Three supermarket chains have agreed to pilot with us, so we need a robot that drives under a shelf trolley, hitches on and tows it from the stockroom to the aisle. Staff now walk those trips all day. We sell the two together, so the trolley is yours to design as well. It carries six of the growers' produce boxes, 492 by 352 by 180 mm and up to 12 kg each, and weighs 100 kg all up. Keep the lowest box no more than 400 mm off the floor and nothing above 1,350 mm, so people can reach in and see over it. The set has to get through 800 mm doorways.

On the flat it should do at least 0.9 m/s, for an eight-hour shift, then recharge itself overnight. Some stockrooms have a short 5% ramp, and the floors get mopped. It must be able to stop on that ramp and set off again. Shoppers will be all around it: it has to stop before it hits someone standing in its way, staff must be able to stop it from either side, and somebody will step on it. We'll have it assessed to ISO 3691-4. If it dies in an aisle, staff need to free the trolley and push the robot away without tools. Two people lift it into a van, so 55 kg at most for the robot.

We're planning on 50 sets a year and want the first ones in stores this season, so I don't want to wait for or pay for much tooling. Aim for 9,000 euros a set to build. We assemble in-house. For the rest we have the usual suppliers: foundries, moulders, machine shops, print bureaus, tube and sheet-metal firms, welders, a board assembler and the catalogue houses.

# The design

**What the ramp asks of the tyres**

I budget 40 kg for the robot and 25 kg for the trolley with empty boxes. Adding up the pieces gives nearer 47 and 28 kg, so I calculate with 47 kg of robot and 100 kg in tow. Rolling drag at about 2% is 30 N, the 5% ramp adds 147 × 9.81 × 0.05 = 72 N, and a start at 0.25 m/s² adds 37 N. On two 168 mm wheels that is 1.3 Nm each on the level, 4.3 Nm up the ramp and 5.8 Nm to restart there.

Grip is the limit. Each tyre bears about 176 N, which gives 7.4 Nm at a friction of 0.5 and 4.4 Nm on a damp floor at 0.3. A damp restart would need 139 / 0.3 = 463 N on the tyres, which is the robot's whole weight, and its castors need some of that. The 55 kg limit leaves no room for enough ballast. So pan, deck and frames are steel, since here their weight is useful. Stiffer wheel springs would lift the tail of a robot running alone, because its rear castors then carry little. So we supply an anti-slip covering for every ramp that gets mopped, reaching past its foot, with a friction of 0.5 when wet. No set works there until it is laid and its grip tested.

**Getting under the trolley and through the door**

The trolley stands on four castors, 500 by 760 mm apart. A robot that enters at the narrow end finds only 500 − 2 × 82 = 336 mm when the castors swing inward, too little for two drive wheels with a coupling between them. Spreading the end legs to 760 mm would make the set 924 mm wide with its castors out, which no 800 mm door passes.

So the robot enters from the long side, where 596 mm stays free and its 548 mm body has 24 mm each side. It then turns 90° under the standing trolley and tows it end first. The nose sweeps a 340 mm radius and the nearest castor stays about 373 mm out.

The body is 239 mm high. With the coupling down, the pins top out at 292 mm, 13 mm under the trolley's base tubes. That puts the lowest boxes at 362 mm.

**A coupling that holds on without lifting**

Two 20 mm pins, 120 mm apart, rise into a 21 mm hole and a slot. One pin would leave the trolley free to swing. The pins are sprung, so one that misses its hole yields, and a hand can press it flush.

Two sprung plungers stand across them and push up on the receiver with 62 N each. That borrows 124 N of trolley weight to keep the robot's castors down while the pins pull 314 mm above the floor. With both pins beside their holes the head pushes 190 N, and the bare trolley weighs about 260 N, so it is not lifted.

The head turns on a crossed roller ring. A sprung bolt locks it every 90°, 78 mm from the axis. The tyres can twist the pair with 2 × 88 N × 0.195 m = 34 Nm. The lock is set for 40 Nm, or 513 N on a bolt rated at 1,000 N.

A size 23 stepper with an 8 × 2 mm screw lifts the head 45 mm on two 20 mm rods. It lifts 60 N of weight and 190 N of springs against 450 N rated. The screw holds without power, and about eleven turns of a knob lower it by hand through a belt.

**Wheels on springs**

Hub motors win over geared motors because the lift fills the 208 mm between the wheel frames. Each is rated at 3.9 Nm with 13.2 Nm peak, so 4.3 Nm up a short ramp is a brief overload. Their 8 Nm brakes exceed what the tyres can grip.

Two wheels and four castors fixed to one stiff frame would leave a drive wheel hanging on an uneven floor. Each axle block therefore slides ±10 mm on two 12 mm rods in ball bushes. Two soft springs press it down with 66 N each. Their combined rate of about 2.6 N/mm changes the tyre load by only 26 N over 10 mm.

The battery sits ahead of the axle. The rear castors hang on a 15 mm steel beam whose 3 kg offsets part of it.

**Making fifty without waiting for tools**

Moulds for covers this size would cost too much and come too late. Flanks, nose halves, rear panel and mudguards are printed in PA12. Of the covers, only the top one gets a tool: it is vacuum formed from 1/4 inch ABS, because it is large and must take a 750 N foot. Seven posts carry it on the deck.

The chassis is laser-cut and bent sheet with clinched nuts, so its screws go in from one side. Coupling parts are turned or milled where they need fits: bronze for sleeves and bushes, stainless for pins, aluminium for the carriage. The trolley is sawn steel tube and bent rail, welded in a jig and powder coated.

**Seeing and stopping**

A second safety scanner at the rear would be one of the dearest parts on the list. I fit one, in the nose, and hold reversing and spinning to 0.3 m/s with a sounder on. Someone behind it can still be hit, so the second scanner must go in after all. Lift and knob shaft leave it no room, so the tail must grow, which the turn under the trolley allows; the view of both scanners must be checked for gaps beside a spinning trolley. Scanner and stop buttons reach a safety controller on two channels; it cuts the drive's torque and shuts the brakes.

From 1.06 m/s the set stops in about 0.6 m on a dry floor, with 0.2 s of response. Down the damp ramp, braking falls to about 0.43 m/s², so it takes 1.5 m. The longest field reaches 1.65 m ahead of the trolley. At a friction of 0.28 braking falls to 0.385 m/s² and it would overrun that, so it needs the ramp's covering here too. There 6.9 Nm a wheel is 164 N of grip, which brakes at (164 − 72) / 147 = 0.63 m/s² without counting on drag: 1.06² / 1.26 + 0.21 = 1.1 m.

**Power and cables**

The mean draw is estimated at 107 W, or 856 Wh in eight hours, from a 36 V, 30 Ah pack of 1,080 Wh. Two nickel-plated copper strips in the nose meet a dock at 8 A.

The drive and the power and controller boards sit on the deck. Leads rise through edged openings and have slack at the wheels and carriage. An encoder reads a magnet across the swivel, so no cable crosses it.

**Building and servicing it**

The pan takes the front castors, the drive modules, the rear beam and the lift. The lift motor's bracket is tightened only after the carriage's nut has centred it. Cross-members, battery, sensors and deck follow, then boards, harnesses, coupling head and covers. For a battery change, the knob, top cover, right flank and one strap come off, and the pack slides out sideways.

**Check against the brief**

- Six 12 kg boxes: met; the side bars under the middle posts bend most, with 177 N × 734 mm / 4 on 637 mm³, or about 50 MPa against the 235 MPa yield of S235.
- Trolley at 100 kg all up: 72 kg of full boxes and about 27 kg of bare trolley make 99 kg, to be weighed, since the stop buttons and their battery must fit in the rest.
- Heights: met, at 362 mm of 400 for the lowest box and 1,215 mm of 1,350 for the top of the highest.
- 800 mm doorway: met, at 548 mm, or 664 mm with trolley castors swung out.
- Speed on the flat: met, at 1.06 m/s against 0.9.
- Eight hours: met by a new pack on the estimated draw, even with 48 Wh more for the second scanner's 6 W, to be tested: 904 of 1,080 Wh. Missed once it has aged below 904 Wh, or about 84%, so the pack must be larger or be replaced before then.
- Overnight charge: met on the robot's side; 30 Ah at 8 A is under four hours plus the final taper. The dock is still to be designed.
- 5% ramp, dry: met; a restart takes 5.8 Nm against 6.9 Nm at the ramp's foot, where the tyres are lighter.
- 5% ramp, damp: to be tested on the covering, where at a friction of 0.5 a restart takes the same 5.8 Nm against 6.9 Nm. Missed on a bare ramp: the robot climbs it with almost nothing to spare and cannot restart fully loaded.
- Robot under 55 kg: met, at 40 to 47 kg and perhaps 2 kg more for the second scanner, longer tail and reserve battery, to be weighed.
- Stopping short of a person: ahead, 1.1 m against 1.65 m once the ramp is covered, to be tested; astern, missed, since nothing looks there.
- Stop from either side: missed when towing, since the buttons are only 82 mm above the floor. Whether staff reach them in time on a robot running alone is to be tested. The trolley needs one at hand height on each side, with a safety-rated radio link to the robot and a battery, since it has no power of its own. How the link pairs with the trolley just hitched, where its receiver goes and how that battery is charged have to be worked out.
- Step on the cover: to be tested; I expect about 5 mm of sag over the scanner.
- ISO 3691-4: to be assessed, but not with the rear unwatched.
- Dead robot: to be tested. The knob frees the trolley without power or tools, but a hand has only the 66 mm between robot and base tubes to reach it; if it can't turn the knob there, the knob must move to the cover's edge. The main switch releases the brakes from the pack, so if the pack has cut itself off they stay shut: missed in that case. The release needs a small reserve battery of its own, whose place, charging and circuit on the power board have to be worked out.
- 9,000 euros: not costed; the suppliers' prices have to be added up. Printed covers and a single cover tool serve it and the early start; the second scanner, the radio link and the ramps' covering count against it.
- First sets this season: not shown; the open changes and the suppliers' lead times have to be scheduled.

One more weak spot: a hard dry stop pushes the pins with about 176 × 100 / 147 = 120 N. Over the 349 mm between castors that takes 108 N off the rear pair, which carry about 97 N, so the robot may nod briefly. The longer tail must put back at least those 11 N, plus what the robot's own braking takes off; its weight has to be worked out.

The rear scanner, trolley buttons, reserve battery and dock are not yet in the model that follows, and they hold up its release everywhere. The anti-slip covering holds it up only at stores with a ramp that gets mopped.

design.py (build123d, millimetres) builds the pieces and their assembly, and ends with product, the parts list, where each made piece names the folder of its shop programs. Its other words: bodies: what moves as one, the first standing still; joins: how the copies of a body hold; joints: a tree, each at 0 in the pose drawn; stops: copies that meet at the end of a range; couples: gears, screws, belts and cables; rolls: how it runs on the floor; springs: their two ends; order: each copy with the way it comes from, and how far; show: about six seconds of the product at work; along: threaded on before the wire is fixed; bends: pressed aside as the other moves; carries: the load of its use; yearly: how many are made in a year; spec: the ratings, loads, sizes and flows of such a product; drives: what moves each axis; tools: tool points with their payload; unit: two parts of one bought reducer or screw; harnesses: wires and cables with their ends, holds and runs, cut to length. Part 1 of 4:

FILE: design.py
"""Under-trolley retail tug, coupled to its shelf trolley. +y is ahead; the origin lies on the floor under the coupling."""
import functools
import math

from build123d import *


SIDES = (-1, 1)  # left, right
CLEAR = {3: 3.4, 4: 4.5, 5: 5.5, 6: 6.6, 8: 9}  # ISO 273 clearance holes
PITCH = {3: 0.5, 4: 0.7, 5: 0.8, 6: 1, 8: 1.25, 12: 1.75, 14: 2}
BEND_R = {2: 2, 3: 4}  # inside bend radius by sheet thickness
SHEET, THIN, CLINCH_HOLE, LEAD_IN = 3, 2, 6.4, 0.5

# Covers. A row is (z, half width, reach of the nose, reach of the flat rear, radius of the rear corners).
WALL, HOOD_WALL, SEAM = 3, 4.85, 1.5  # the top cover is 1/4 inch sheet as formed, and bears a 750 N step
SKIRT_Z, WAIST_Z, SEAM_Z, TOP_Z = 25, 160, 200, 239
SKIN = [(SKIRT_Z, 269, 335, 171, 66), (31, 272.5, 338.5, 174, 69), (42, 274, 340, 175, 70),
        (192, 261, 327, 158, 70), (197, 260, 326, 156.5, 69), (SEAM_Z, 258, 324, 154.5, 67)]
HOOD = [(150, 262, 338, 156, 68), (202, 257, 272, 151, 68), (TOP_Z, 238, 212, 141, 61)]
HOOD_RIM_R, HOOD_KNEE_R, COVER_HOLE, KNOB_HOLE = 9, 25, 182, 12
HOOD_TRIM = (261.5, 321, 160, 68)  # blunts the rim at the nose
SEAL_T, WIPER_W, WIPER_GRIP, KNOB_SEAL, KNOB_SEAL_GRIP = 1, 16, 0.8, 24, 0.4  # rubber lips, smaller by their grip than drum and knob shaft
RAMP_Y = (-5, 70)  # the seam falls from SEAM_Z to WAIST_Z between these
NOSE_Y = 205  # seam between flanks and nose
PANEL_Y, PANEL_LEAN = -168, 5.5
PANEL_EDGE = [(171, 0), (160, 175), (122, 175), (96, 134)]  # right half, across and up the panel
PAD_EDGE, PAD_H = [(42, 76), (58, 103), (58, 129)], 2
BUTTON_U, BUTTON_V, BUTTON_D, POWER_CAP, RESET_CAP = 31, 109, 19, 16, 9
DISPLAY = (31, 16)
LIGHT_U, LIGHT_V, LIGHT_LEAN, LIGHT_L, LIGHT_W = 137, 85, 3.5, 110, 22
LENS_FLANGE, LENS_FLANGE_T, LENS_PROUD, LENS_POCKET, LENS_POCKET_H, LENS_EDGE = (118, 30), 6, 1.5, (102, 14), 4, 1
LIGHT_BOARD, LIGHT_SCREWS = (22, 140), 130
PLATE_V, PLATE_T, HOLDER, NAME_PLATE, NAME_U, NAME_SCREWS = 40, 1.5, (218, 50), (190, 42), 9, (177, 30)
STOP_X, STOP_Y, STOP_Z, SWITCH_Z = 232, 118, 82, 133
STOP_HOLE, SWITCH_HOLE, SWITCH_NOTCH = 16.2, 22.3, (3.2, 13)  # IEC 60947-5-1 panel holes; the key notch's width and its reach from the centre
SWITCH_BODY, SWITCH_DEPTH, MAIN_STAGE, FREE_STAGE = 43, 40, 37, 26  # the switch's contact housing, and its terminals behind the bracket's face
STOP_DISH, SWITCH_DISH, DISH_NECK, DISH_DEPTH, DISH_WALL = (54, 36), (42, 32), 5, 28, 2  # mouth and throat of the wells round them
STRUT_X, STRUT_T, STRUT_TIP, STRUT_PLAY = 215, 6, 10, 0.3  # a strut in the right flank leads a blow on its button to the pan and a notch of the deck
SOUNDER_AT = (45, 56)  # it sounds down through the pan
LAMP_AT = (234, 87)
FLANK_FEET, FLANK_EARS = [(228, -106), (242, 104), (203, 181)], [(212, -96), (236, -22)]
PEG_D, PEG_HOLE, PEG_LIFT = 8, 8.4, 3.5  # the right flank is the battery's door: its feet stand on pegs, and it lifts out with its stop button
REAR_FOOT, REAR_EAR, FRONT_FEET = (36, -150), (146, -132), [(66, 307), (154, 260), (188, 219)]
LUG_W, FOOT_H, EAR_H, WASHER_T, NOSE_RIB = 14, 11, 4, 0.8, (5, 10, 90)
LEDGE = (8, 4)  # the top cover's rim lands on it under a foot
NOSE_REST, REST_LUG = (0, 202), 24  # a post on a lug of the deck keeps the top cover off the scanner
POSTS, RESTS, POST_D = [(s * 62, y) for s in SIDES for y in (-95, 88)], [*[(s * 98, -15) for s in SIDES], NOSE_REST], 16  # carry the top cover, with and without a screw
SLOT_HALF, SLOT_Z, NOSE_WINDOW_H = 190, 134, 72  # scanner slot and camera window
VENT, VENT_AT, VENT_PITCH, VENTS = (60, 5), (110, 106), 9, 4  # cooling air comes in here and leaves by the scanner slot

# Chassis
PAN_Z, PAN_PLAN = 30, (266, 334, 162, 63)
FLOOR = PAN_Z + SHEET
DECK_Z, DECK_T, DECK_PLAN, DECK_FRONT = 186, 5, (249, 272, 142, 59), 198
DECK_TOP = DECK_Z + DECK_T
DECK_WAYS = {"Left motor": (112, -128, 30, 56), "Right motor": (180, -126, 30, 60), "Panel": (-180, -124, 36, 60),  # cable ways: x, y, size
             "Carriage": (-130, -88, 30, 22), "Lift": (-128, 81, 22, 16), "Battery": (-201, 140, 70, 60)}
WAY_R, EDGING_T, EDGING_LIP = 7, 1, 2.5
BAY_Y, BAY_HALF = 144, 52  # the battery bay, over its two cross-members
CROSS_L, CROSS_FLANGE, CROSS_SCREW_IN, CROSS_SCREWS = 300, 27, 18, (-125, 0, 125)
CROSS_WINDOWS = [(-13, 108, 90, 104), (92, 130, 40, 56)]  # along it, z, size
BATTERY, BATTERY_RAIL, RAIL_HOLE = (300, 96, 130), (290, 22, 8), 9.5  # the pack slides out to the right on two rails, 4 above the screws' tips
BATTERY_Z, BATTERY_PAD, PAD_FITTED = FLOOR + SHEET + BATTERY_RAIL[2], (18, 38, 6), 4.5
STRAP_W, STRAP_FOOT, STRAP_SCREW_X, STRAP_SCREWS = 40, 24, 166, 22
CASTORS = [(s * x, y, -s * turn) for x, y, turn in ((114, -100, 0), (95, 249, 20)) for s in SIDES]
CASTOR_D, CASTOR_W, CASTOR_H, CASTOR_TRAIL, CASTOR_PLATE, CASTOR_HOLES, CASTOR_WAY = 50, 20, 71, 23, 60, 48, 104
WELL_BORE, WELL_R, WELL_DEPTH, CASTOR_SEAT = 99, 5, CASTOR_H - PAN_Z, CASTOR_H + THIN  # each castor runs in a closed well
HAT_HALF, HAT_END, HAT_SCREWS = 52, 78, (138, 22)
BEAM_T, BEAM_EDGE = 15, [(184, -148), (208, -124), (208, -96), (158, -96), (148, -66), (82, -66), (72, -96)]  # the rear castors' beam balances the battery
BEAM_TUBE, BEAM_FOOT, BEAM_PILLAR = (16, 3), (45, -122), (76, -112)
FOOT_BAR = (110, 30, CASTOR_SEAT - FLOOR)  # the beam's foot is solid, and keeps the rear castors down against the wheels' springs
STOP_BRACKET_W, STOP_SCREWS = 42, [(-19, -11), (-19, 11)]
SHELF_Z, SHELF_W, SHELF_REAR, SHELF_FRONT, SHELF_SCREW_X = 85, 90, 200, 318, 30
SCANNER_Y, SCANNER_HOLES, CAMERA_Y, CAMERA_EAR = 245, (60, 36), 296, (30, -5)
CHARGE_Z, CHARGE_BLOCK, CHARGE_R, CHARGE_SCREWS, CHARGE_BORE = 59, (96, 36, 16), 4, 78, (6.5, 7)
STRIP, STRIP_PITCH, STRIP_SCREWS, STRIP_SINK, STRIP_CONE = (64, 10, 3), 15, 44, 2, 6.72
STRIP_BED, LUG_T = (STRIP[0] + 0.6, STRIP[1] + 0.6), 0.8
STRIP_SLEEVE, STRIP_SLEEVE_BORE, STRIP_COLLAR = 7, 3.2, (10, 2)  # strip, brass sleeve, ring terminal and nut are clamped metal to metal

# Drive wheels and suspension
TRACK, WHEEL_D, TREAD, RIM_D = 390, 168, 45, 140
AXLE_Z, WHEEL_WAY, WHEEL_WAY_X = WHEEL_D / 2, 156, 167
AXLE_D, AXLE_FLATS, AXLE_L, SHOULDER = 16, 14, 52, 31
TRAVEL, BUFFER_D, BUFFER_BORE = 10, 20, 13
BLOCK, BLOCK_R, BLOCK_PINCH = (48, 92, 60), 8, 0.2  # the axle's flat stands BLOCK_PINCH out of the block, so the plate squeezes it
ROD_X, ROD_Y, ROD_D, ROD_WAY = TRACK / 2 - SHOULDER - BLOCK[0] / 2, 31, 12, 13
BUSH_D, BUSH_L = 21, 57  # sealed ball bush LM12LUU
BLOCK_Z = AXLE_Z - AXLE_FLATS / 2 + BLOCK_PINCH
CLAMP, CLAMP_SCREWS, KEY_WAY = (46, BLOCK[1], 8), (28, 27), 7
CLAMP_Z = BLOCK_Z - BLOCK_PINCH - CLAMP[2]
FRAME_X, FRAME_END, FRAME_W, FRAME_SCREWS = 104, 162, 96, (124, 152)
ROD_Z, ROD_TOP = FLOOR + SHEET, DECK_Z - SHEET
CAP_D, CAP_H, CAP_SINK = 27, 7, 2  # the spring goes in through the frame; with the wheel on its droop stops, 30 N on the cap let its screw start
SPRING_Z, CAP_Z = BLOCK_Z + BLOCK[2], ROD_TOP - CAP_SINK
WHEEL_SPRING = dict(wire=2, outer=26, active_coils=9, free_length=94, fitted_length=round(CAP_Z - SPRING_Z, 1))  # 66 N as fitted: 176 N a tyre, 165 at the foot of a ramp
GUARD_X, GUARD_R, GUARD_WALL, GUARD_WAYS, GUARD_FOOT = (166, 223), 90, 2, (23, 65), 98  # the mudguard, and its ways for axle and motor cap

# Coupling
STROKE, PIN_YIELD, LOCK_STROKE = 45, 41, 6
MOTOR_Z, MOTOR_S, MOTOR_L, MOTOR_HOLES, MOTOR_PILOT, MOTOR_FEET = 80, 56.4, 45, 47.14, 38.1, (112, 40)  # NEMA 23 face
SCREW_D, SCREW_L, SCREW_LEAD, NUT_HOLES, NUT_SEAT = 8, 100, 2, 16, 10.5
KNOB_Y, KNOB, KNOB_DEPTH, SHAFT_D, SHAFT_BUSH = -120, (30, 18), 15, 8, (10, 5.5, 15)  # eleven turns of the knob lower the pins without power
BELT_D, PULLEYS, PULLEY_T, PULLEY_HUB = 3, (24, 48), 6, 18
BELT_Z, SHAFT_Z, SET_COLLAR_Z, KNOB_Z = CASTOR_SEAT + BEAM_T + 1 + PULLEY_T / 2, CASTOR_SEAT + 7, DECK_Z - 11.5, TOP_Z + SEAL_T + 1
GUIDE_X, GUIDE_Y, GUIDE_D, GUIDE_SEAT, GUIDE_BUSH_L = 84, 64, 20, 26, 58
GUIDE_SPIGOT, GUIDE_WASHER, COLLAR = (12, 2.5), (21, 8.4, 4), (25, 2)  # the rods stand in holes of pan and deck that are reamed in one jig
CARRIAGE_Z, CARRIAGE_T, CARRIAGE_SINK, CARRIAGE_R = 150, 15, 2, 16
CARRIAGE_EDGE = [(-108, 83), (-56, -76), (82, -76), (106, 83)]  # its front passes the end sensors at 1
CARRIAGE_TOP, TOOLING_HOLES = CARRIAGE_Z + CARRIAGE_T, [(-64, 10), (30, 64), (64, 10)]
GUIDE_BUSH_Z = DECK_Z - GUIDE_BUSH_L
COLUMN_Z, COLUMN_D, COLUMN_BASE, COLUMN_BORE, COLUMN_SCREWS = CARRIAGE_TOP - CARRIAGE_SINK, 76, (86, 53), 44, 60
RING_Z, RING_D, RING_BORE, RING_H, RING_OUTER_HOLES, RING_INNER_HOLES, RING_SINK = 270, 70, 20, 12, 57, 28, 3  # crossed roller ring RU42
RING_HEADS, BAR_BORES = 3.3, {3: (6.5, 3.5), 5: (10, 5)}  # depth of the ring's counterbores; the pin bar's, by thread
ENCODER_Z, ENCODER_ROOM, ENCODER_SCREWS, MAGNET = 257, 47, 32, (6, 3)
MAGNET_BORE, MAGNET_EDGE, MAGNET_SEAT = 2, 0.2, MAGNET[0] + 0.2  # ring magnet 6 x 2 x 3 and the seat that it is glued in
COLUMN_WEB, COLUMN_NECK, COLUMN_WAY, COLUMN_WAY_Z, COLUMN_WAY_ANGLE = 6, 24, 10, 173, -68
BAR_Z, BAR_T, BAR_EDGE, DRUM_D, SPINDLE_FLANGE = 286, 10, 1, 168, 35
INDEX_Z, INDEX_T, INDEX_BORE, DRUM_SCREWS = 221, 5, 84, (56, 132)
DRUM_Z = INDEX_Z + INDEX_T
TAIL_D, TAIL_L, TAIL_HEAD, TAIL_THREAD = 10, 80, (16, 7), 13  # ISO 7379 shoulder screw
TARGET_D, TARGET_BORE, TARGET_FLOOR, TARGET_NECK = 20, 16.5, 1.5, (13, 4.5)  # a steel cup over the screw's head is the stop, and the seat sensor's target
TAIL_Z = INDEX_Z - TARGET_NECK[1] - TARGET_FLOOR
PIN_Y, PIN_D, PIN_BALL, PIN_CONE, PIN_BORE = 60, 20, 6, 30, 16.5  # the nose is a cone of this half angle that ends in a ball of this radius
PIN_Z, PIN_SEAT_Z, PIN_TOP = DRUM_Z + PIN_YIELD, TAIL_Z + TAIL_L, BAR_Z + BAR_T + PIN_YIELD  # a hand or knee presses the pin in until it is flush
SLEEVE_D, SLEEVE_SEAT = 28, 26
PIN_SPRING = dict(wire=1.3, outer=16, active_coils=14, free_length=94, fitted_length=PIN_SEAT_Z - DRUM_Z)  # 16 to 43 N
# Two plungers take 124 N of the trolley's weight (262 N when bare) and hold the chassis on its castors against the pull at the pins; with both pins beside
# their holes the head pushes 190 N. Where a 5% ramp begins or ends, the head moves 7 against the receiver: half of the plungers' travel either way.
PLUNGER_RISE, PLUNGER_YIELD, GLIDE, GLIDE_SINK = 16, 14, (PIN_BORE + 0.1, 4.5), 3  # the glide is 0.1 tight in its plunger
PLUNGER_Z, PLUNGER_SEAT_Z = DRUM_Z + PLUNGER_YIELD, PIN_SEAT_Z - PLUNGER_RISE
PLUNGER_SPRING = dict(wire=1.6, outer=16, active_coils=17, free_length=100, fitted_length=PLUNGER_SEAT_Z - DRUM_Z)  # 62 N under the trolley
LOCK_R, LOCK_ANGLE, LOCK_BODY, LOCK_D, LOCK_H, LOCK_BOLT, LOCK_SCREWS = 78, -45, (38, 60), 14, 54, 8, 28
LOCK_SPRING_Z = (-64, -40)
SENSOR, SENSOR_SCREWS, END_SENSOR_X = (30, 10, 8), (-11, -19), -40  # the sensing face is at a sensor's origin
# Four seat sensors stand 1 from the targets in every lock position: coupled means both pins up and both plungers down. They are sure to be on
# within 1.6 and off beyond 2.8; a target's neck passes at 4.5, a tail's shank at 6, and the index ring lies SEAT_DROP above them.
SENSOR_SINK, SEAT_R, SEAT_DROP = 3, 41, 5
SEAT_Z = INDEX_Z - SEAT_DROP - SENSOR[1] / 2
END_SENSOR_Z = (CARRIAGE_TOP - 2, CARRIAGE_Z - STROKE + 2)

# Electronics
BOARD_T, STANDOFF = 1.6, 8
POWER_BOARD, POWER_AT = (170, 88), (-15, 148)
CONTROL_BOARD, CONTROL_AT = (104, 140), (-162, 0)
POWER_SOCKETS = {"battery": 2, "battery data": 18, "release": 29, "controller": -22, "drive": 6, "drive data": 26, "computer": -60, "charge": 36, "safety": 60}  # along their edges
CONTROL_SOCKETS = {"link": -14, "motor": 34, "ends": 18, "carriage": 27, "panel": -18}
BOARD_INSET = 5
DRIVE, DRIVE_AT, DRIVE_SCREWS = (97, 150, 31), (157, 45), (107, 60)
COMPUTER, COMPUTER_X, SAFETY, SAFETY_X, UNIT_Z, UNIT_SCREWS = (100, 72, 32), -100, (80, 72, 28), 108, 130, (60, 84)
COMPUTER_SPACER = (6, 3.2, 6)  # air between the computer and the battery's wall
FIN_GAP, FIN_PITCH, FIN_H, FINS = 2.8, 4, 12, 11  # with its fan the case sheds about 1 W/K
FAN_AT, FAN_S, FAN_T, FAN_SCREWS, FAN_HOLE, FAN_BOSS = (-22, -16), 40, 10, 32, 3.5, 6
FAN_BORE, FAN_HUB, FAN_BLADES, FAN_ARMS, FAN_ARM = 37.4, 21, 7, 3, (3.8, 2)

TIE_H = 5  # adhesive tie mounts: name, place, the way it faces, the way of its bundle
TIES = {"left motor": ((-14, -84, FLOOR), "z", "x"), "left lead": ((124, -82, DECK_TOP), "z", "y"), "right lead": ((180, -80, DECK_TOP), "z", "y"),
        "carriage": ((28, -68, CARRIAGE_TOP), "z", "y"), "loop": ((-100, -90, DECK_Z), "-z", "x"), "rear": ((-150, -112, DECK_Z), "-z", "x"),
        "lift": ((-52, BAY_Y - BAY_HALF, 62), "-y", "x"), "riser": ((-128, BAY_Y - BAY_HALF, 140), "-y", "z"),
        "left stop": ((-125, 82, FLOOR), "z", "x"), "middle stop": ((0, 82, FLOOR), "z", "x"), "right stop": ((125, 82, FLOOR), "z", "x"),
        "charge": ((0, 245, FLOOR), "z", "y"), "nose": ((56, BAY_Y + BAY_HALF, 140), "y", "z"), "battery": ((-152, 150, DECK_TOP), "z", "x"),
        "left panel": ((-70, -133, DECK_Z), "-z", "x"), "right panel": ((70, -133, DECK_Z), "-z", "x"),
        "corner": ((177, 204, FLOOR), "z", "y"), "release": ((-142, 178, DECK_TOP), "z", "x")}

# Trolley
LEG_X, LEG_Y, LEG_D, LEG_WALL, LEG_Z = 250, 380, 18, 3, 167  # however its castors stand, they leave 24 a side to drive in and 32 to spin
BASE_Z, TUBE, TUBE_WALL, GUSSET = 305, 25, 1.5, 46
BASE_X, BASE_Y, BASE_TOP = LEG_X - 3.5, LEG_Y - 3.5, BASE_Z + TUBE  # tube centres
UPRIGHT_D, UPRIGHT_WALL, HOOP_Z, HOOP_R = 19, 2, 1098, 55
RAIL_L, RAIL_H = 2 * BASE_X - UPRIGHT_D, 33
SHELVES, GUARDS, GUARD = (362, 701, 1035), (570, 902), (35, 3)
MIDDLE_POST, MIDDLE_X = (30, 15), 233
SIDE_BAR, SIDE_Z, SPACER = 20, 338, (12, 2)
RUNNER_D, RUNNER_X = 20, 174
RUNNER_Z = SHELVES[0] - THIN - RUNNER_D / 2
LONG_STOP, LONG_STOP_Y, SHORT_STOP, SHORT_STOP_Y = (100, 36), 145, (72, 22), -120
TIE_BOLT_Y, BASE_SHEET = 149, (476, 748, 1)
BEARER, BEARER_Y, RECEIVER, RECEIVER_SCREW_X, RECEIVER_HOLE, RECEIVER_SLOT, RECEIVER_LEAD = (30, 15), 104, (180, 233, 4), 70, 21, 4, 2
BEARER_Z = BASE_TOP - BEARER[1]
PIN_CAP, PIN_CAP_WALL = (28, 25), 2  # welded tight over the pins' holes, so that the base sheet leads what drips past the robot
SHELF_TIE, SHELF_TIE_Y = (345, 12, 3), 192.5  # flat bars under the top shelf tie hoop, middle posts and uprights together
CRUSH_D, CRUSH_HOLE = 10, 10.1  # sleeves, welded in and dressed flush, keep the bolts from crushing the tubes
BOX, BOX_WALL, BOX_Y = (492, 352, 180), 20, 188
BOX_LIP, BOX_RIB, BOX_PANEL = 8, 30, 4  # stacking lip, corner ribs, and the sunk panel between them
BOX_SHIFTS = ((8, 8), (6, -62), (-26, 22))  # by shelf: near box, far box
BIG_D, BIG_W, BIG_H, BIG_TRAIL, BIG_HEAD, BIG_HUB = 100, 28, 122, 32, 48, 32  # trolley castors
FORK_RIB, FORK_RIB_AT, FORK_RIB_LEAN = (42, 12, 1.5), (-16, -41), 62  # pressed into each leg of their forks

X, Y, Z = Vector(1, 0, 0), Vector(0, 1, 0), Vector(0, 0, 1)
ON, UNDER = (Align.CENTER, Align.CENTER, Align.MIN), (Align.CENTER, Align.CENTER, Align.MAX)
FLIP = Rot(180, 0, 0)
PANEL = Pos(0, PANEL_Y, SKIRT_Z) * Rot(90 - PANEL_LEAN, 0, 0)  # the rear panel's face: x across, y up it, z outward
LIGHTS = [PANEL * Pos(s * LIGHT_U, LIGHT_V, -WALL - LENS_FLANGE_T) * Rot(0, 0, s * LIGHT_LEAN) for s in SIDES]
CASTOR_PLACES = [Pos(x, y, 0) * Rot(0, 0, turn) for x, y, turn in CASTORS]
HATS = CASTOR_PLACES[2:]
HANDS = [Rot(0, 0, 180), Rot(0, 0, 0)]  # a right-hand module, turned to the left side or left as it is
CROSSES = [Pos(0, BAY_Y + s * BAY_HALF, 0) * Rot(0, 0, -s * 90) for s in SIDES]
LOCK = Rot(0, 0, LOCK_ANGLE) * Pos(LOCK_R, 0, CARRIAGE_TOP)
SEAT_WAYS = [X, Y, -X, -Y]


def facing(x, y, z, way, along=None):
    """A place whose z points along way."""
    return Plane((x, y, z), along or (Y if abs(way.X) > 0.5 else X), way).location


def grid(size, at=(0, 0)):
    """The four corners of a rectangle."""
    return [(at[0] + i * size[0] / 2, at[1] + k * size[1] / 2) for i in SIDES for k in SIDES]


def ring(d, count, start=0):
    """Points spaced evenly on a circle."""
    return [(d / 2 * math.cos(a), d / 2 * math.sin(a)) for a in (math.radians(start + k * 360 / count) for k in range(count))]


def both(points):
    """Points of the right side with their mirror images."""
    return [(s * x, y) for s in SIDES for x, y in points]


def symmetric(half):
    """A whole outline from its right half."""
    return [*half, *[(-x, y) for x, y in reversed(half)]]


def spots(place, points):
    """Where points of a placed piece lie in plan."""
    return [tuple((place * Pos(*p)).position)[:2] for p in points]


def board_holes(size, at=(0, 0)):
    return grid((size[0] - 2 * BOARD_INSET, size[1] - 2 * BOARD_INSET), at)


def taps(d, points, z, depth, way=-Z):
    """Tapped holes along z: (thread, mouth, way in, depth)."""
    return [(d, Vector(x, y, z), way, depth) for x, y in points]


def cut_taps(holes, blind=False):
    """Cuts tapped holes in the part being built; a blind one has its core drilled three pitches deeper."""
    for d, mouth, way, depth in holes:
        with Locations(facing(*mouth, way)):
            Cylinder(d / 2, depth, align=ON, mode=Mode.SUBTRACT)
            if blind:
                Cylinder((d - PITCH[d]) / 2, depth + 3 * PITCH[d], align=ON, mode=Mode.SUBTRACT)


def half_section(points):
    """The section (radius, z) of a round piece."""
    with BuildSketch(Plane.XZ) as section:
        Polygon(*points, align=None)
    return section.sketch


def folded(points, t):
    """The section of sheet bent along a middle line (x, z)."""
    with BuildSketch(Plane.XZ) as section:
        with BuildLine() as middle:
            FilletPolyline(*points, radius=BEND_R[t] + t / 2)
        trace(middle.line, t)
    return section.sketch


# Covers

def footprint(z, half, nose, rear, r):
    """The body's outline: a circle cut flat at the rear, with an elliptical nose."""
    cx, cy = math.sqrt((half - r) ** 2 - (rear - r) ** 2), r - rear
    tx, ty = cx * half / (half - r), cy * half / (half - r)
    with BuildSketch(Plane.XY.offset(z)) as outline:
        with BuildLine():
            Line((-cx, -rear), (cx, -rear))
            for s in SIDES:
                RadiusArc((s * cx, -rear), (s * tx, ty), -s * r)
                RadiusArc((s * tx, ty), (s * half, 0), -s * half)
            add(Edge.make_ellipse(half, nose, start_angle=0, end_angle=180))
        make_face()
    return outline.sketch


@functools.cache
def skin(inset=0.0):
    """The body that flanks and nose are cut from, or the room inside it, which is open above and below."""
    rows = [(z, *(size - inset for size in sizes)) for z, *sizes in SKIN]
    if inset:
        rows = [(SKIRT_Z - 0.5, *rows[0][1:]), *rows[1:-1], (SEAM_Z + 0.5, *rows[-1][1:])]
    with BuildPart() as body:
        loft([footprint(*row) for row in rows], ruled=True)
    return body.part


@functools.cache
def hood(inset=0.0):
    """The body that the top cover is cut from, or the room inside it."""
    low, knee, top = HOOD
    rows = []
    for z, a, b in ((low[0] - inset, low, knee), (knee[0] - inset / 4, low, knee), (top[0] - inset, knee, top)):
        slopes = [(q - p) / (b[0] - a[0]) for p, q in zip(a[1:], b[1:])]
        rows.append((z, *(p + m * (z - a[0]) - inset * math.hypot(1, m) for p, m in zip(a[1:], slopes))))
    with BuildPart() as body:
        loft([footprint(*row) for row in rows], ruled=True)
        for row, r in ((rows[2], HOOD_RIM_R), (rows[1], HOOD_KNEE_R)):
            fillet([e for e in body.edges() if all(abs((e @ t).Z - row[0]) < 0.01 for t in (0, 1))], r - inset)
    return body.part


def side_seam(lift):
    """All that lies under the seam, seen from the side."""
    with BuildSketch(Plane.YZ) as below:
        Polygon((-200, 0), (400, 0), (400, WAIST_Z + lift), (RAMP_Y[1], WAIST_Z + lift), (RAMP_Y[0], SEAM_Z + lift), (-200, SEAM_Z + lift), align=None)
        fillet([v for v in below.vertices() if v.X in RAMP_Y], 20)
    return below.sketch


def tongue():
    """The top cover's tongue, which comes down between the lights, seen from the rear."""
    with BuildSketch(Plane.XZ) as outline:
        Polygon(*symmetric([(PANEL_EDGE[3][0], WAIST_Z + SEAM), (PANEL_EDGE[2][0], SEAM_Z + SEAM), (300, SEAM_Z + SEAM), (300, TOP_Z + 10)]), align=None)
        fillet([v for v in outline.vertices() if abs(v.X) < 200], 14)
    return outline.sketch


def panel_opening(grow):
    """The rear panel's sloped sides, in the panel's plane."""
    (x0, v0), (x1, v1) = PANEL_EDGE[:2]
    run = (x1 - x0) / (v1 - v0)
    with BuildSketch(Plane(PANEL)) as outline:
        Polygon(*symmetric([(x0 + grow + run * v, v) for v in (v0 - 3 * grow, v1 + 10)]), align=None)
    return outline.sketch


def lugs(points, z, height, way=None, width=LUG_W):
    """Lugs that reach from screw points out to the wall."""
    with BuildPart() as pads:
        with BuildSketch(Plane.XY.offset(z)):
            for x, y in points:
                with Locations(Pos(x, y) * Rot(0, 0, math.degrees(math.atan2(y, x)) if way is None else way) * Pos(20, 0)):
                    SlotCenterToCenter(40, width)
        extrude(amount=height)
    return pads.part


def cut_fixings(feet, ears):
    """Holes for M4 inserts in a cover's feet, and for M4 screws in its ears."""
    for x, y in feet:
        with Locations((x, y, FLOOR)):
            Cylinder(2.5, FOOT_H - 1.5, align=ON, mode=Mode.SUBTRACT)
    for x, y in ears:
        with Locations((x, y, DECK_TOP)):
            Cylinder(CLEAR[4] / 2, EAR_H, align=ON, mode=Mode.SUBTRACT)


def add_dish(side, z, mouth, throat):
    """A dished well round a button in the flank being built."""
    place = facing(side * (STOP_X + DISH_NECK), STOP_Y, z, side * X)
    with BuildPart() as wall:
        with Locations(place):
            Cone(throat / 2 + DISH_WALL, mouth / 2 + DISH_WALL, DISH_DEPTH, align=ON)
        add(skin(WALL / 2), mode=Mode.INTERSECT)
    add(wall.part)
    with Locations(place):
        Cone(throat / 2, mouth / 2, DISH_DEPTH, align=ON, mode=Mode.SUBTRACT)


def make_top_cover():
    with BuildPart() as trim:
        extrude(side_seam(SEAM), 290, both=True)
        extrude(tongue(), 250, dir=-Y, mode=Mode.SUBTRACT)
    with BuildPart() as cover:
        add(hood())
        add(hood(HOOD_WALL), mode=Mode.SUBTRACT)
        add(trim.part, mode=Mode.SUBTRACT)
        extrude(footprint(0, *HOOD_TRIM), TOP_Z + 1, dir=Z, mode=Mode.INTERSECT)
        with BuildSketch(Plane.XY.offset(TOP_Z)):  # openings and screw holes
            Circle(COVER_HOLE / 2)
            with Locations(*POSTS):
                Circle(CLEAR[5] / 2)
            with Locations((0, KNOB_Y)):
                Circle(KNOB_HOLE / 2)
        extrude(amount=2 * HOOD_WALL, both=True, mode=Mode.SUBTRACT)
    return cover.part


@functools.cache
def plain_flank():
    """What both flanks share, as it stands on the right."""
    with BuildPart() as inside:
        with Locations((0, RAMP_Y[1], WAIST_Z - LEDGE[1])):
            Box(300, NOSE_Y - SEAM - RAMP_Y[1], LEDGE[1], align=Align.MIN)
        add(skin(WALL + LEDGE[0]), mode=Mode.SUBTRACT)
        add(lugs(FLANK_FEET, FLOOR, FOOT_H))
        add(lugs(FLANK_EARS, DECK_TOP, EAR_H))
        add(skin(WALL / 2), mode=Mode.INTERSECT)
    with BuildPart() as flank:
        add(skin())
        add(skin(WALL), mode=Mode.SUBTRACT)
        with BuildSketch(Plane.YZ):
            Polygon((RAMP_Y[0] - 15, SEAM_Z + 8), (RAMP_Y[1], WAIST_Z), (NOSE_Y - SEAM, WAIST_Z), (NOSE_Y - SEAM, 0), (400, 0), (400, SEAM_Z + 8), align=None)
        extrude(amount=300, both=True, mode=Mode.SUBTRACT)
        split(bisect_by=Plane.YZ)
        extrude(panel_opening(2 * SEAM), 20, both=True, mode=Mode.SUBTRACT)
        add(inside.part)
        cut_fixings([], FLANK_EARS)
        add_dish(1, STOP_Z, *STOP_DISH)
    return flank.part


def make_right_flank():
    plain, floor, throat, ledge = plain_flank(), STOP_X - WALL, STOP_DISH[1] / 2, WAIST_Z - LEDGE[1] / 2
    with BuildPart() as strut:
        with BuildSketch(Plane.XZ.offset(-STOP_Y)):
            Polygon((floor, FLOOR), (300, FLOOR), (300, ledge), (STOP_X + WALL + 1, ledge), (STRUT_X + STRUT_TIP, DECK_TOP), (STRUT_X, DECK_TOP),
                    (STRUT_X, STOP_Z + 3 * throat), (floor, STOP_Z + throat), align=None)
        extrude(amount=STRUT_T / 2, both=True)
        add(skin(WALL / 3), mode=Mode.INTERSECT)
        with Locations(facing(STOP_X, STOP_Y, STOP_Z, X)):
            Cylinder(throat + 1, DISH_NECK, align=ON, mode=Mode.SUBTRACT)
            with Locations((0, 0, DISH_NECK)):
                Cone(throat + 1, STOP_DISH[0] / 2 + 1, DISH_DEPTH, align=ON, mode=Mode.SUBTRACT)
    with BuildPart() as flank:
        add([plain, strut.part])
        with Locations(facing(floor, STOP_Y, STOP_Z, X)):  # floor of the well
            Cylinder(throat + DISH_WALL, WALL + DISH_NECK, align=ON)
            Cylinder(STOP_HOLE / 2, WALL, align=ON, mode=Mode.SUBTRACT)
            with Locations((0, 0, WALL)):
                Cylinder(throat, DISH_NECK, align=ON, mode=Mode.SUBTRACT)
        with Locations(*[(x, y, PAN_Z) for x, y in FLANK_FEET]):  # pegs
            add(turned(chamfered(PEG_D, 2 * SHEET)))
    return flank.part


def make_left_flank():
    right = plain_flank()
    with BuildPart() as flank:
        mirror(right, Plane.YZ)
        cut_fixings(LEFT_FEET, [])
        add_dish(-1, SWITCH_Z, *SWITCH_DISH)  # well of the main switch
    return flank.part


@functools.cache
def make_right_nose():
    with BuildPart() as inside:
        add(lugs(FRONT_FEET, FLOOR, NOSE_RIB[2], width=NOSE_RIB[0]))  # a rib over each foot takes a kick
        add(skin(WALL + NOSE_RIB[1]), mode=Mode.SUBTRACT)
        add(lugs(FRONT_FEET, FLOOR, FOOT_H))
        add(skin(WALL / 2), mode=Mode.INTERSECT)
    with BuildPart() as panel:
        add(skin())
        add(skin(WALL), mode=Mode.SUBTRACT)
        with Locations((SEAM / 2, NOSE_Y)):
            Box(300, 200, WAIST_Z, align=Align.MIN, mode=Mode.INTERSECT)
        with BuildSketch(Plane.XZ):  # for scanner, camera, charging block and air
            with Locations((0, SLOT_Z + 25)):
                RectangleRounded(2 * SLOT_HALF, 50, 8)
            with Locations((0, CHARGE_Z - CHARGE_BLOCK[1] / 2 - SEAM)):
                RectangleRounded(CHARGE_BLOCK[0] + 2 * SEAM, NOSE_WINDOW_H, 5, align=(Align.CENTER, Align.MIN))
            with Locations(VENT_AT), GridLocations(0, VENT_PITCH, 1, VENTS):
                SlotOverall(*VENT)
        extrude(amount=-400, mode=Mode.SUBTRACT)
        add(inside.part)
        cut_fixings(FRONT_FEET, [])
    return panel.part


def make_left_nose():
    right = make_right_nose()
    with BuildPart() as panel:
        mirror(right, Plane.YZ)
    return panel.part


def make_rear_panel():
    face, feet, ears = Plane(PANEL), both([REAR_FOOT]), both([REAR_EAR])
    light_bosses = [light * Pos(0, s * LIGHT_SCREWS / 2) for light in LIGHTS for s in SIDES]
    plate_bosses = [PANEL * Pos(*p) for p in grid(NAME_SCREWS, (NAME_U, PLATE_V))]
    with BuildPart() as panel:
        add(lugs(feet, FLOOR, FOOT_H, -90))
        add(lugs(ears, DECK_TOP, EAR_H, -90))
        split(bisect_by=face.offset(-WALL / 2), keep=Keep.BOTTOM)
        extrude(panel_opening(0), WALL, dir=-face.z_dir)
        extrude(Pos(0, 0, -SEAM) * tongue(), 250, dir=-Y, mode=Mode.SUBTRACT)
        cut_fixings(feet, ears)
        with Locations(*[PANEL * Pos(s * 110, 70, -WALL) for s in SIDES]):  # ribs
            Box(WALL, 120, 6, align=UNDER)
        with Locations(PANEL * Pos(0, 75, -WALL)):
            Box(220, WALL, 6, align=UNDER)
        with BuildSketch(face) as pad:  # raised field of the controls
            Polygon(*symmetric(PAD_EDGE), align=None)
            fillet(pad.vertices(), 8)
        extrude(amount=PAD_H, taper=30)
        with Locations(*light_bosses):
            Cylinder(4.5, LENS_FLANGE_T, align=ON)
            Cylinder(2, 7, align=ON, mode=Mode.SUBTRACT)
        with Locations(*plate_bosses):
            Cylinder(4.5, 7, align=UNDER)
            Cylinder(2, 7, align=UNDER, mode=Mode.SUBTRACT)
        with BuildSketch(*[Plane(light) for light in LIGHTS]):
            SlotOverall(LIGHT_L + 0.6, LIGHT_W + 0.6, rotation=90)
        extrude(amount=15, mode=Mode.SUBTRACT)
        with BuildSketch(face):
            with Locations((0, BUTTON_V)):
                Rectangle(DISPLAY[0] - 2, DISPLAY[1] - 2)
                with GridLocations(2 * BUTTON_U, 0, 2, 1):
                    Circle(BUTTON_D / 2 + 0.1)
        extrude(amount=5, both=True, mode=Mode.SUBTRACT)
    return panel.part


def make_light_lens():
    with BuildPart() as lens:
        with BuildSketch():
            SlotOverall(*LENS_FLANGE)
        extrude(amount=LENS_FLANGE_T)
        with BuildSketch(Plane.XY.offset(LENS_FLANGE_T)):
            SlotOverall(LIGHT_L, LIGHT_W)
        extrude(amount=WALL + LENS_PROUD)
        chamfer(lens.edges().group_by(Axis.Z)[-1], LENS_EDGE)
        with BuildSketch():  # room for the LEDs
            SlotOverall(*LENS_POCKET)
        extrude(amount=LENS_POCKET_H, mode=Mode.SUBTRACT)
    return lens.part


def make_plate_holder():
    with BuildPart() as holder:
        with BuildSketch():
            RectangleRounded(*HOLDER, 4)
            with Locations(*grid(NAME_SCREWS, (NAME_U, 0))):
                Circle(CLEAR[3] / 2, mode=Mode.SUBTRACT)
        extrude(amount=PLATE_T)
    return holder.part


def make_name_plate():
    with BuildPart() as plate:
        with BuildSketch():
            RectangleRounded(*NAME_PLATE, 3)
            with Locations(*grid(NAME_SCREWS)):
                Circle(CLEAR[3] / 2, mode=Mode.SUBTRACT)
        extrude(amount=PLATE_T)
    return plate.part


def make_tube(d, bore, length):
    with BuildPart() as tube:
        with BuildSketch():
            Circle(d / 2)
            Circle(bore / 2, mode=Mode.SUBTRACT)
        extrude(amount=length)
    return tube.part


def make_wiper_ring():
    return make_tube(DRUM_D + 2 * WIPER_W, DRUM_D - WIPER_GRIP, SEAL_T)  # glued to the cover; its inner 7 stand free and bend against the drum


def make_knob_seal():
    return make_tube(KNOB_SEAL, SHAFT_D - KNOB_SEAL_GRIP, SEAL_T)


POST_H = TOP_Z - HOOD_WALL - DECK_TOP
POST_TAPS = taps(4, [(0, 0)], 0, 10, Z) + taps(4, [(0, 0)], POST_H, 10)


def make_cover_post():
    return turned(chamfered(POST_D, POST_H), holes=POST_TAPS)


# Chassis

def make_pan():
    with BuildPart() as pan:
        with BuildSketch():
            add(footprint(0, *PAN_PLAN))
            with Locations(*CASTOR_PLACES):
                Circle(CASTOR_WAY / 2, mode=Mode.SUBTRACT)
            with GridLocations(2 * WHEEL_WAY_X + WHEEL_WAY, 0, 2, 1):  # open to the side, so that a wheel draws out
                RectangleRounded(WHEEL_WAY, WHEEL_WAY, 14, mode=Mode.SUBTRACT)
            for points, d in (([p for group in PAN_SPOTS.values() for p in group], CLEAR[5]), (COVER_FEET + GUARD_FEET, CLEAR[4]), (RODS, 12), (GUIDES, GUIDE_SPIGOT[0]),
                              (both([LAMP_AT]), 8.2), (CLAMP_SPOTS, KEY_WAY), (both([BEAM_FOOT]), CLEAR[6]), (STRAP_SPOTS, CLINCH_HOLE), (FLANK_FEET, PEG_HOLE), ([SOUNDER_AT], SWITCH_HOLE)):
                with Locations(*points):
                    Circle(d / 2, mode=Mode.SUBTRACT)
        extrude(amount=SHEET)
    return pan.part


def deck_taps():
    return taps(3, BOARD_SPOTS, DECK_T, DECK_T) + taps(4, COVER_EARS + grid(DRIVE_SCREWS, DRIVE_AT), DECK_T, DECK_T)


def make_deck():
    with BuildPart() as deck:
        with BuildSketch():
            add(footprint(0, *DECK_PLAN))
            split(bisect_by=Plane.XZ.offset(-DECK_FRONT))
            with Locations(NOSE_REST):
                RectangleRounded(REST_LUG, POST_D + 2, 4)
            with Locations((STRUT_X - STRUT_PLAY, STOP_Y)):
                Rectangle(2 * STRUT_TIP, STRUT_T + 2, align=(Align.MIN, Align.CENTER), mode=Mode.SUBTRACT)
            Circle(DRUM_D / 2 + 3, mode=Mode.SUBTRACT)
            for x, y, *size in DECK_WAYS.values():
                with Locations((x, y)):
                    RectangleRounded(*size, WAY_R, mode=Mode.SUBTRACT)
            for points, d in ((FRAME_SPOTS + CROSS_SPOTS, CLEAR[5]), (RODS, CAP_D + 2), (GUIDES, GUIDE_SPIGOT[0]), (POSTS + RESTS, CLEAR[4]), (both([BEAM_PILLAR]), CLEAR[6]),
                              ([(0, KNOB_Y)], SHAFT_BUSH[0])):
                with Locations(*points):
                    Circle(d / 2, mode=Mode.SUBTRACT)
        extrude(amount=DECK_T)
        cut_taps(deck_taps())
    return deck.part


def make_edging(way):
    """The strip that lines a cable way in the deck."""
    x, y, w, h = DECK_WAYS[way]
    with BuildPart() as edging:
        for z, high, grow in ((-EDGING_T, DECK_T + EDGING_T, 0), (DECK_T, EDGING_T, EDGING_LIP)):
            with BuildSketch(Plane.XY.offset(z)):
                with Locations((x, y)):
                    RectangleRounded(w + 2 * grow, h + 2 * grow, WAY_R + grow)
                    RectangleRounded(w - 2 * EDGING_T, h - 2 * EDGING_T, WAY_R - EDGING_T, mode=Mode.SUBTRACT)
                add(footprint(0, *DECK_PLAN), mode=Mode.INTERSECT)
            extrude(amount=high)
    return edging.part


def channel(web, end):
    """The middle line of a channel that stands between pan and deck."""
    return [(end, FLOOR + SHEET / 2), (web + SHEET / 2, FLOOR + SHEET / 2), (web + SHEET / 2, DECK_Z - SHEET / 2), (end, DECK_Z - SHEET / 2)]


def hat(half, end, under, t=SHEET):
    """The middle line of a hat section on the pan, by its inside sizes."""
    return symmetric([(end, FLOOR + t / 2), (half + t / 2, FLOOR + t / 2), (half + t / 2, under + t / 2)])


CROSS_LINE, FRAME_LINE = channel(0, CROSS_FLANGE), channel(FRAME_X, FRAME_END)
HAT_LINE, LIFT_LINE = hat(HAT_HALF, HAT_END, CASTOR_SEAT), hat(38, MOTOR_FEET[0] / 2 + 9, MOTOR_Z)
STRAP_X, STRAP_TOP = BATTERY[0] / 2 + 0.5 + THIN / 2, BATTERY_Z + BATTERY[2] + PAD_FITTED
STRAP_LINE = [(STRAP_X + STRAP_FOOT, FLOOR + THIN / 2), (STRAP_X, FLOOR + THIN / 2), (STRAP_X, STRAP_TOP + THIN / 2), (STRAP_X - STRAP_FOOT, STRAP_TOP + THIN / 2)]
STOP_LINE = [(-28, FLOOR + SHEET / 2), (-SHEET / 2, FLOOR + SHEET / 2), (-SHEET / 2, SWITCH_Z + 18)]
SHELF_LINE = [(SHELF_REAR + 22, FLOOR + SHEET / 2), (SHELF_REAR + SHEET / 2, FLOOR + SHEET / 2), (SHELF_REAR + SHEET / 2, SHELF_Z - SHEET / 2), (SHELF_FRONT - SHEET / 2, SHELF_Z - SHEET / 2),
              (SHELF_FRONT - SHEET / 2, FLOOR + SHEET / 2), (SHELF_FRONT - 22, FLOOR + SHEET / 2)]
SHELF_FEET = [(s * SHELF_SCREW_X, y) for s in SIDES for y in (SHELF_REAR + 14, SHELF_FRONT - 14)]
NOSE_SPOTS = grid(UNIT_SCREWS, (COMPUTER_X, UNIT_Z)) + grid(UNIT_SCREWS, (SAFETY_X, UNIT_Z))
CROSS_TAPS = [(3, Vector(0, x, z), X, SHEET) for x, z in NOSE_SPOTS] + [(3, Vector(0, -END_SENSOR_X - x, z), X, SHEET) for z in END_SENSOR_Z for x in SENSOR_SCREWS]
SHELF_TAPS = (taps(3, [(CAMERA_Y + CAMERA_EAR[1], s * CAMERA_EAR[0]) for s in SIDES], SHELF_Z, SHEET)
              + [(3, Vector(SHELF_FRONT, s * CHARGE_SCREWS / 2, CHARGE_Z), -X, SHEET) for s in SIDES])


def cut_clinch_holes(points, z=FLOOR):
    with Locations(*[(x, y, z) for x, y in points]):
        Cylinder(CLINCH_HOLE / 2, SHEET, align=ON, mode=Mode.SUBTRACT)


def make_cross_member():
    with BuildPart() as member:
        extrude(folded(CROSS_LINE, SHEET), CROSS_L / 2, both=True)
        with Locations(*[(CROSS_SCREW_IN, y, DECK_Z) for y in CROSS_SCREWS]):
            Hole(CLINCH_HOLE / 2)
        with BuildSketch(Plane.YZ):
            for y, z, *size in CROSS_WINDOWS:
                with Locations((y, z)):
                    RectangleRounded(*size, 12)
        extrude(amount=SHEET, mode=Mode.SUBTRACT)
        cut_taps(CROSS_TAPS)
    return member.part


def make_guide_frame():
    with BuildPart() as frame:
        extrude(folded(FRAME_LINE, SHEET), FRAME_W / 2, both=True)
        with Locations(*[(x, 0, DECK_Z) for x in FRAME_SCREWS]):
            Hole(CLINCH_HOLE / 2)
        with Locations(*[(ROD_X, s * ROD_Y, DECK_Z) for s in SIDES]):
            CounterBoreHole(CLEAR[6] / 2, CAP_D / 2 + 0.15, SHEET)
        with Locations(*[(x, y, FLOOR) for x, y in grid(CLAMP_SCREWS, (ROD_X, 0))]):  # a key reaches the axle clamp from below
            Cylinder(KEY_WAY / 2, SHEET, align=ON, mode=Mode.SUBTRACT)
        with BuildSketch(Plane.YZ.offset(FRAME_X)), Locations((0, AXLE_Z)):  # way of the motor's leads
            RectangleRounded(44, 52, 14)
        extrude(amount=SHEET, mode=Mode.SUBTRACT)
    return frame.part


def make_castor_bracket():
    with BuildPart() as bracket:
        extrude(folded(HAT_LINE, SHEET), CASTOR_PLATE, both=True)
        with BuildSketch():
            Polygon(*symmetric([(31, -32), (41, -20), (HAT_END + 1, -20), (HAT_END + 1, 20), (41, 20), (31, 32)]), align=None)
        extrude(amount=2 * CASTOR_H, mode=Mode.INTERSECT)
        cut_clinch_holes(grid(HAT_SCREWS))
        cut_clinch_holes(grid((CASTOR_HOLES, CASTOR_HOLES)), CASTOR_SEAT)
    return bracket.part


def make_castor_well():
    r = WELL_BORE / 2
    with BuildPart() as well:
        with BuildSketch(Plane.XZ) as section:
            Polygon((0, -THIN), (r + THIN, -THIN), (r + THIN, WELL_DEPTH), (r, WELL_DEPTH), (r, 0), (0, 0), align=None)
            for t in (0, THIN):
                fillet(section.vertices().sort_by_distance((r + t, -t))[0], WELL_R + t)
        revolve(axis=Axis.Z)
        with GridLocations(CASTOR_HOLES, CASTOR_HOLES, 2, 2):
            Hole(CLEAR[5] / 2)
    return well.part


def beam_taps():
    return taps(5, CASTOR_SPOTS[:8], BEAM_T, BEAM_T) + taps(6, both([BEAM_FOOT, BEAM_PILLAR]), BEAM_T, BEAM_T)


def make_castor_beam():
    with BuildPart() as beam:
        with BuildSketch() as outline:
            Polygon(*symmetric(BEAM_EDGE), align=None)
            fillet(outline.vertices(), 8)
        extrude(amount=BEAM_T)
        with Locations((0, KNOB_Y, BEAM_T)):  # bush seat H7
            CounterSinkHole(SHAFT_BUSH[0] / 2, SHAFT_BUSH[0] / 2 + LEAD_IN, counter_sink_angle=90)
        cut_taps(beam_taps())
    return beam.part


def make_beam_foot():
    with BuildPart() as foot:
        Box(*FOOT_BAR)
        with GridLocations(2 * BEAM_FOOT[0], 0, 2, 1):
            Hole(CLEAR[6] / 2)
    return foot.part


def make_beam_pillar():
    return make_tube(BEAM_TUBE[0], BEAM_TUBE[0] - 2 * BEAM_TUBE[1], DECK_Z - CASTOR_SEAT - BEAM_T)

def arch(x, r):
    """An arch on the pan, round the axle at the top of its travel."""
    with BuildSketch(Plane.YZ.offset(x)) as outline, Locations((0, AXLE_Z + TRAVEL)):
        Circle(r)
        Rectangle(2 * r, r, align=(Align.CENTER, Align.MAX), mode=Mode.SUBTRACT)
        Rectangle(2 * r, AXLE_Z + TRAVEL - FLOOR, align=(Align.CENTER, Align.MAX))
    return outline.sketch


def make_mudguard():
    inner, outer = GUARD_X
    with BuildPart() as guard:
        extrude(arch(inner, GUARD_R), outer - inner)
        with BuildSketch(Plane.XY.offset(FLOOR)), Locations((TRACK / 2, 0)):
            SlotCenterToCenter(2 * GUARD_FOOT, LUG_W, rotation=90)
        extrude(amount=FOOT_H - 0.5)
        extrude(arch(inner + GUARD_WALL, GUARD_R - GUARD_WALL), outer - inner - 2 * GUARD_WALL, mode=Mode.SUBTRACT)
        for x, r in zip(GUARD_X, GUARD_WAYS):
            extrude(arch(x, r), GUARD_WALL, both=True, mode=Mode.SUBTRACT)
        cut_fixings(GUARD_FEET[2:], [])
    return guard.part


def make_lift_bracket():
    with BuildPart() as bracket:
        extrude(folded(LIFT_LINE, SHEET), 31, both=True)
        with Locations((0, 0, MOTOR_Z)):  # NEMA 23
            Hole(MOTOR_PILOT / 2 + 0.15)
            with GridLocations(MOTOR_HOLES, MOTOR_HOLES, 2, 2):
                Hole(CLEAR[4] / 2)
        cut_clinch_holes(grid(MOTOR_FEET))
    return bracket.part


def make_battery_strap():
    with BuildPart() as strap:
        extrude(folded(STRAP_LINE, THIN), STRAP_W / 2, both=True)
        with Locations((STRAP_SCREW_X, 0)), GridLocations(0, STRAP_SCREWS, 1, 2):
            Hole(CLEAR[5] / 2)
    return strap.part


def make_battery_pad():
    with BuildPart() as pad:
        with BuildSketch():
            RectangleRounded(*BATTERY_PAD[:2], 3)
        extrude(amount=BATTERY_PAD[2])
    return pad.part


def make_battery_rail():
    with BuildPart() as rail:
        with BuildSketch():
            RectangleRounded(*BATTERY_RAIL[:2], 6)
            with Locations(*[(x, 0) for x in CROSS_SCREWS]):  # over the clinch nuts
                Circle(RAIL_HOLE / 2, mode=Mode.SUBTRACT)
        extrude(amount=BATTERY_RAIL[2])
    return rail.part


def make_button_bracket():
    with BuildPart() as bracket:
        extrude(folded(STOP_LINE, SHEET), STOP_BRACKET_W / 2, both=True)
        for z, d in ((STOP_Z, STOP_HOLE), (SWITCH_Z, SWITCH_HOLE)):
            with Locations(facing(0, 0, z, X)):
                Hole(d / 2)
        with Locations(facing(0, 0, SWITCH_Z, X)):  # key notch of the main switch
            Box(*SWITCH_NOTCH, SHEET, align=(Align.CENTER, Align.MIN, Align.MAX), mode=Mode.SUBTRACT)
        cut_clinch_holes(STOP_SCREWS)
    return bracket.part


def make_sensor_bracket():
    with BuildPart() as bracket:
        extrude(folded(SHELF_LINE, SHEET), SHELF_W / 2, both=True)
        with Locations((SCANNER_Y, 0, SHELF_Z)), GridLocations(*reversed(SCANNER_HOLES), 2, 2):
            Hole(CLEAR[4] / 2)
        with BuildSketch(Plane.YZ.offset(SHELF_FRONT)), Locations((0, CHARGE_Z)):  # keeps clear of the charging terminals
            RectangleRounded(62, 29, 4)
        extrude(amount=-SHEET, mode=Mode.SUBTRACT)
        cut_clinch_holes([(y, x) for x, y in SHELF_FEET])
        cut_taps(SHELF_TAPS)
    return bracket.part


def make_charging_block():
    with BuildPart() as block:
        with BuildSketch():
            RectangleRounded(*CHARGE_BLOCK[:2], CHARGE_R)
        extrude(amount=CHARGE_BLOCK[2])
        with BuildSketch(Plane.XY.offset(CHARGE_BLOCK[2])), GridLocations(0, STRIP_PITCH, 1, 2):
            SlotOverall(*STRIP_BED)
        extrude(amount=-STRIP_SINK, mode=Mode.SUBTRACT)
        with Locations((0, 0, CHARGE_BLOCK[2])):
            with GridLocations(STRIP_SCREWS, STRIP_PITCH, 2, 2):
                Hole(STRIP_SLEEVE / 2)
            with GridLocations(CHARGE_SCREWS, 0, 2, 1):
                CounterBoreHole(CLEAR[3] / 2, CHARGE_BORE[0] / 2, CHARGE_BORE[1])
    return block.part


def make_charging_strip():
    with BuildPart() as strip:
        with BuildSketch():
            SlotOverall(*STRIP[:2])
        extrude(amount=STRIP[2])
        with Locations((0, 0, STRIP[2])), GridLocations(STRIP_SCREWS, 0, 2, 1):
            CounterSinkHole(CLEAR[3] / 2, STRIP_CONE / 2, counter_sink_angle=90)
    return strip.part


STRIP_SLEEVE_R, STRIP_SLEEVE_L = STRIP_SLEEVE / 2 - 0.1, STRIP_COLLAR[1] + CHARGE_BLOCK[2] - STRIP_SINK
STRIP_SLEEVE_OUTSIDE = [(STRIP_COLLAR[0] / 2, 0), (STRIP_COLLAR[0] / 2, STRIP_COLLAR[1]), (STRIP_SLEEVE_R, STRIP_COLLAR[1]), (STRIP_SLEEVE_R, STRIP_SLEEVE_L - 0.3),
                        (STRIP_SLEEVE_R - 0.3, STRIP_SLEEVE_L)]


def make_strip_sleeve():
    return turned(STRIP_SLEEVE_OUTSIDE, [(STRIP_SLEEVE_BORE / 2, z) for z in (0, STRIP_SLEEVE_L)])


def make_castor_plate():
    with BuildPart() as plate:
        with BuildSketch():
            RectangleRounded(CASTOR_PLATE, CASTOR_PLATE, 5)
            with GridLocations(CASTOR_HOLES, CASTOR_HOLES, 2, 2):
                Circle(3.1, mode=Mode.SUBTRACT)
        extrude(amount=-2)
        revolve(half_section([(0, -2), (0, -14), (5.8, -14), (5.8, -12.2), (4, -12.2), (4, -5.8), (18.4, -5.8), (14.4, -2)]), Axis.Z)  # ball race and king pin
    return plate.part


def make_castor_fork():
    top, axle, hub = -10, Pos(-CASTOR_TRAIL, 0, CASTOR_D / 2 - CASTOR_H), CASTOR_W + 5
    with BuildPart() as fork:
        with BuildSketch(Plane.XZ) as side:
            Polygon((15, top), (-15, top), (-CASTOR_TRAIL - 11, -53), (-CASTOR_TRAIL + 4, -53), (15, -18), align=None)
            fillet([v for v in side.vertices() if v.Y < -25], 7)
        extrude(amount=hub / 2 + 2, both=True)
        with Locations((0, 0, top - 2)):
            Box(2 * CASTOR_D, hub, CASTOR_D, align=UNDER, mode=Mode.SUBTRACT)
        with Locations((0, 0, top - 2)):  # ball race
            Cone(20, 18.4, 6, align=ON)
            Hole(4.1)
        with Locations(axle * Rot(90, 0, 0)):
            Cylinder(3, hub + 4)
        with BuildSketch(*[Plane(axle * Rot(s * 90, 0, 0)).offset(hub / 2 + 2) for s in SIDES]):
            RegularPolygon(5, 6, major_radius=False)
        extrude(amount=4)
    return fork.part


def make_castor_wheel():
    with BuildPart() as wheel:
        add([castor_wheel(CASTOR_D, CASTOR_W, CASTOR_W + 5, 6), castor_tyre(CASTOR_D, CASTOR_W)])
    return wheel.part


# Hub motors, along z and facing outward, and their suspension

def revolved(points):
    with BuildPart() as piece:
        revolve(half_section(points), Axis.Z)
    return piece.part


def make_motor_axle():
    end = -SHOULDER - AXLE_L
    with BuildPart() as axle:
        revolve(half_section([(4.5, end), (AXLE_D / 2 - 1, end), (AXLE_D / 2, end + 1), (AXLE_D / 2, -SHOULDER), (11, -SHOULDER), (11, -26), (8.5, -26), (8.5, 42), (0, 42), (0, -10), (4.5, -10)]), Axis.Z)
        with Locations((0, 0, end)), GridLocations(0, AXLE_FLATS + 4, 1, 2):
            Box(AXLE_D, 4, AXLE_L, align=ON, mode=Mode.SUBTRACT)
    return axle.part


def make_motor_stator():
    with BuildPart() as stator:
        revolve(half_section([(8.5, -6), (14, -6), (14, -2), (38, -2), (38, -14), (58, -14), (58, 14), (38, 14), (38, 2), (14, 2), (14, 15), (8.5, 15)]), Axis.Z)
        with PolarLocations(52, 27):  # winding slots
            Box(16, 3, 28, mode=Mode.SUBTRACT)
    return stator.part


def make_motor_magnets():
    return revolved([(58.6, -15), (63, -15), (63, 15), (58.6, 15)])


def make_motor_shell():
    rim, edge = RIM_D / 2, TREAD / 2
    with BuildPart() as shell:
        revolve(half_section([(63, -20), (67.5, -20), (67.5, -edge), (rim, -edge), (rim, edge), (62, edge), (55, 45), (0, 45), (0, 43), (14, 43), (14, 41), (17.5, 41), (17.5, 31), (21, 31), (21, 41), (51, 41), (57, 18), (63, 18)]), Axis.Z)
    return shell.part


def make_motor_cover():
    with BuildPart() as cover:
        revolve(half_section([(11.1, -29.5), (17, -29.5), (22.5, -24.5), (67.5, -24.5), (67.5, -20), (21, -20), (21, -16), (17.5, -16), (17.5, -26), (14, -26), (14, -27), (11.1, -27)]), Axis.Z)
        with Locations((0, 0, -24.5)), PolarLocations(62, 6):  # screw heads
            Cylinder(3.5, 1, align=UNDER)
    return cover.part


def make_motor_bearing():
    return make_tube(35, 17.06, 10)  # 6003-2RS


def make_motor_brake():
    return revolved([(8.5, 15), (44, 15), (44, 30.8), (22, 30.8), (22, 29), (8.5, 29)])


def make_motor_brake_disc():
    return revolved([(21, 31), (46, 31), (46, 35), (21, 35)])


def make_motor_encoder():
    return revolved([(8.5, -14), (28, -14), (28, -10), (14, -10), (14, -6), (8.5, -6)])


def make_motor_tyre():
    with BuildPart() as tyre:
        Cylinder(WHEEL_D / 2, TREAD)
        fillet(tyre.edges().filter_by(GeomType.CIRCLE), 9)
        Hole(RIM_D / 2)
        with BuildSketch(Plane.XZ), Locations((WHEEL_D / 2, 0)), GridLocations(0, 7, 1, 4):  # tread grooves
            Rectangle(4, 2)
        revolve(axis=Axis.Z, mode=Mode.SUBTRACT)
    return tyre.part


BLOCK_TAPS = taps(5, grid(CLAMP_SCREWS), 0, 14, Z)
BLOCK_SLOT = (AXLE_D + 0.1, AXLE_FLATS - BLOCK_PINCH)


def make_axle_block():
    with BuildPart() as block:
        with BuildSketch():
            RectangleRounded(*BLOCK[:2], BLOCK_R)
        extrude(amount=BLOCK[2])
        Box(BLOCK[0], *BLOCK_SLOT, align=ON, mode=Mode.SUBTRACT)
        with Locations(FLIP), GridLocations(0, 2 * ROD_Y, 1, 2):  # bush seats H7, which the clamp plate closes
            CounterSinkHole(BUSH_D / 2, BUSH_D / 2 + LEAD_IN, BUSH_L, 90)
            Hole(ROD_WAY / 2)
        cut_taps(BLOCK_TAPS, blind=True)
    return block.part


def make_clamp_plate():
    with BuildPart() as plate:
        with BuildSketch():
            RectangleRounded(*CLAMP[:2], 4)
            with GridLocations(*CLAMP_SCREWS, 2, 2):
                Circle(CLEAR[5] / 2, mode=Mode.SUBTRACT)
            with GridLocations(0, 2 * ROD_Y, 1, 2):
                Circle(ROD_WAY / 2 + 0.5, mode=Mode.SUBTRACT)
        extrude(amount=CLAMP[2])
    return plate.part


def chamfered(d, length, edge=LEAD_IN):
    """The outside of a plain round piece."""
    return [(d / 2 - edge, 0), (d / 2, edge), (d / 2, length - edge), (d / 2 - edge, length)]


def bore(d, length):
    """A through bore with a lead-in at both mouths."""
    return [(d / 2 + LEAD_IN, 0), (d / 2, LEAD_IN), (d / 2, length - LEAD_IN), (d / 2 + LEAD_IN, length)]
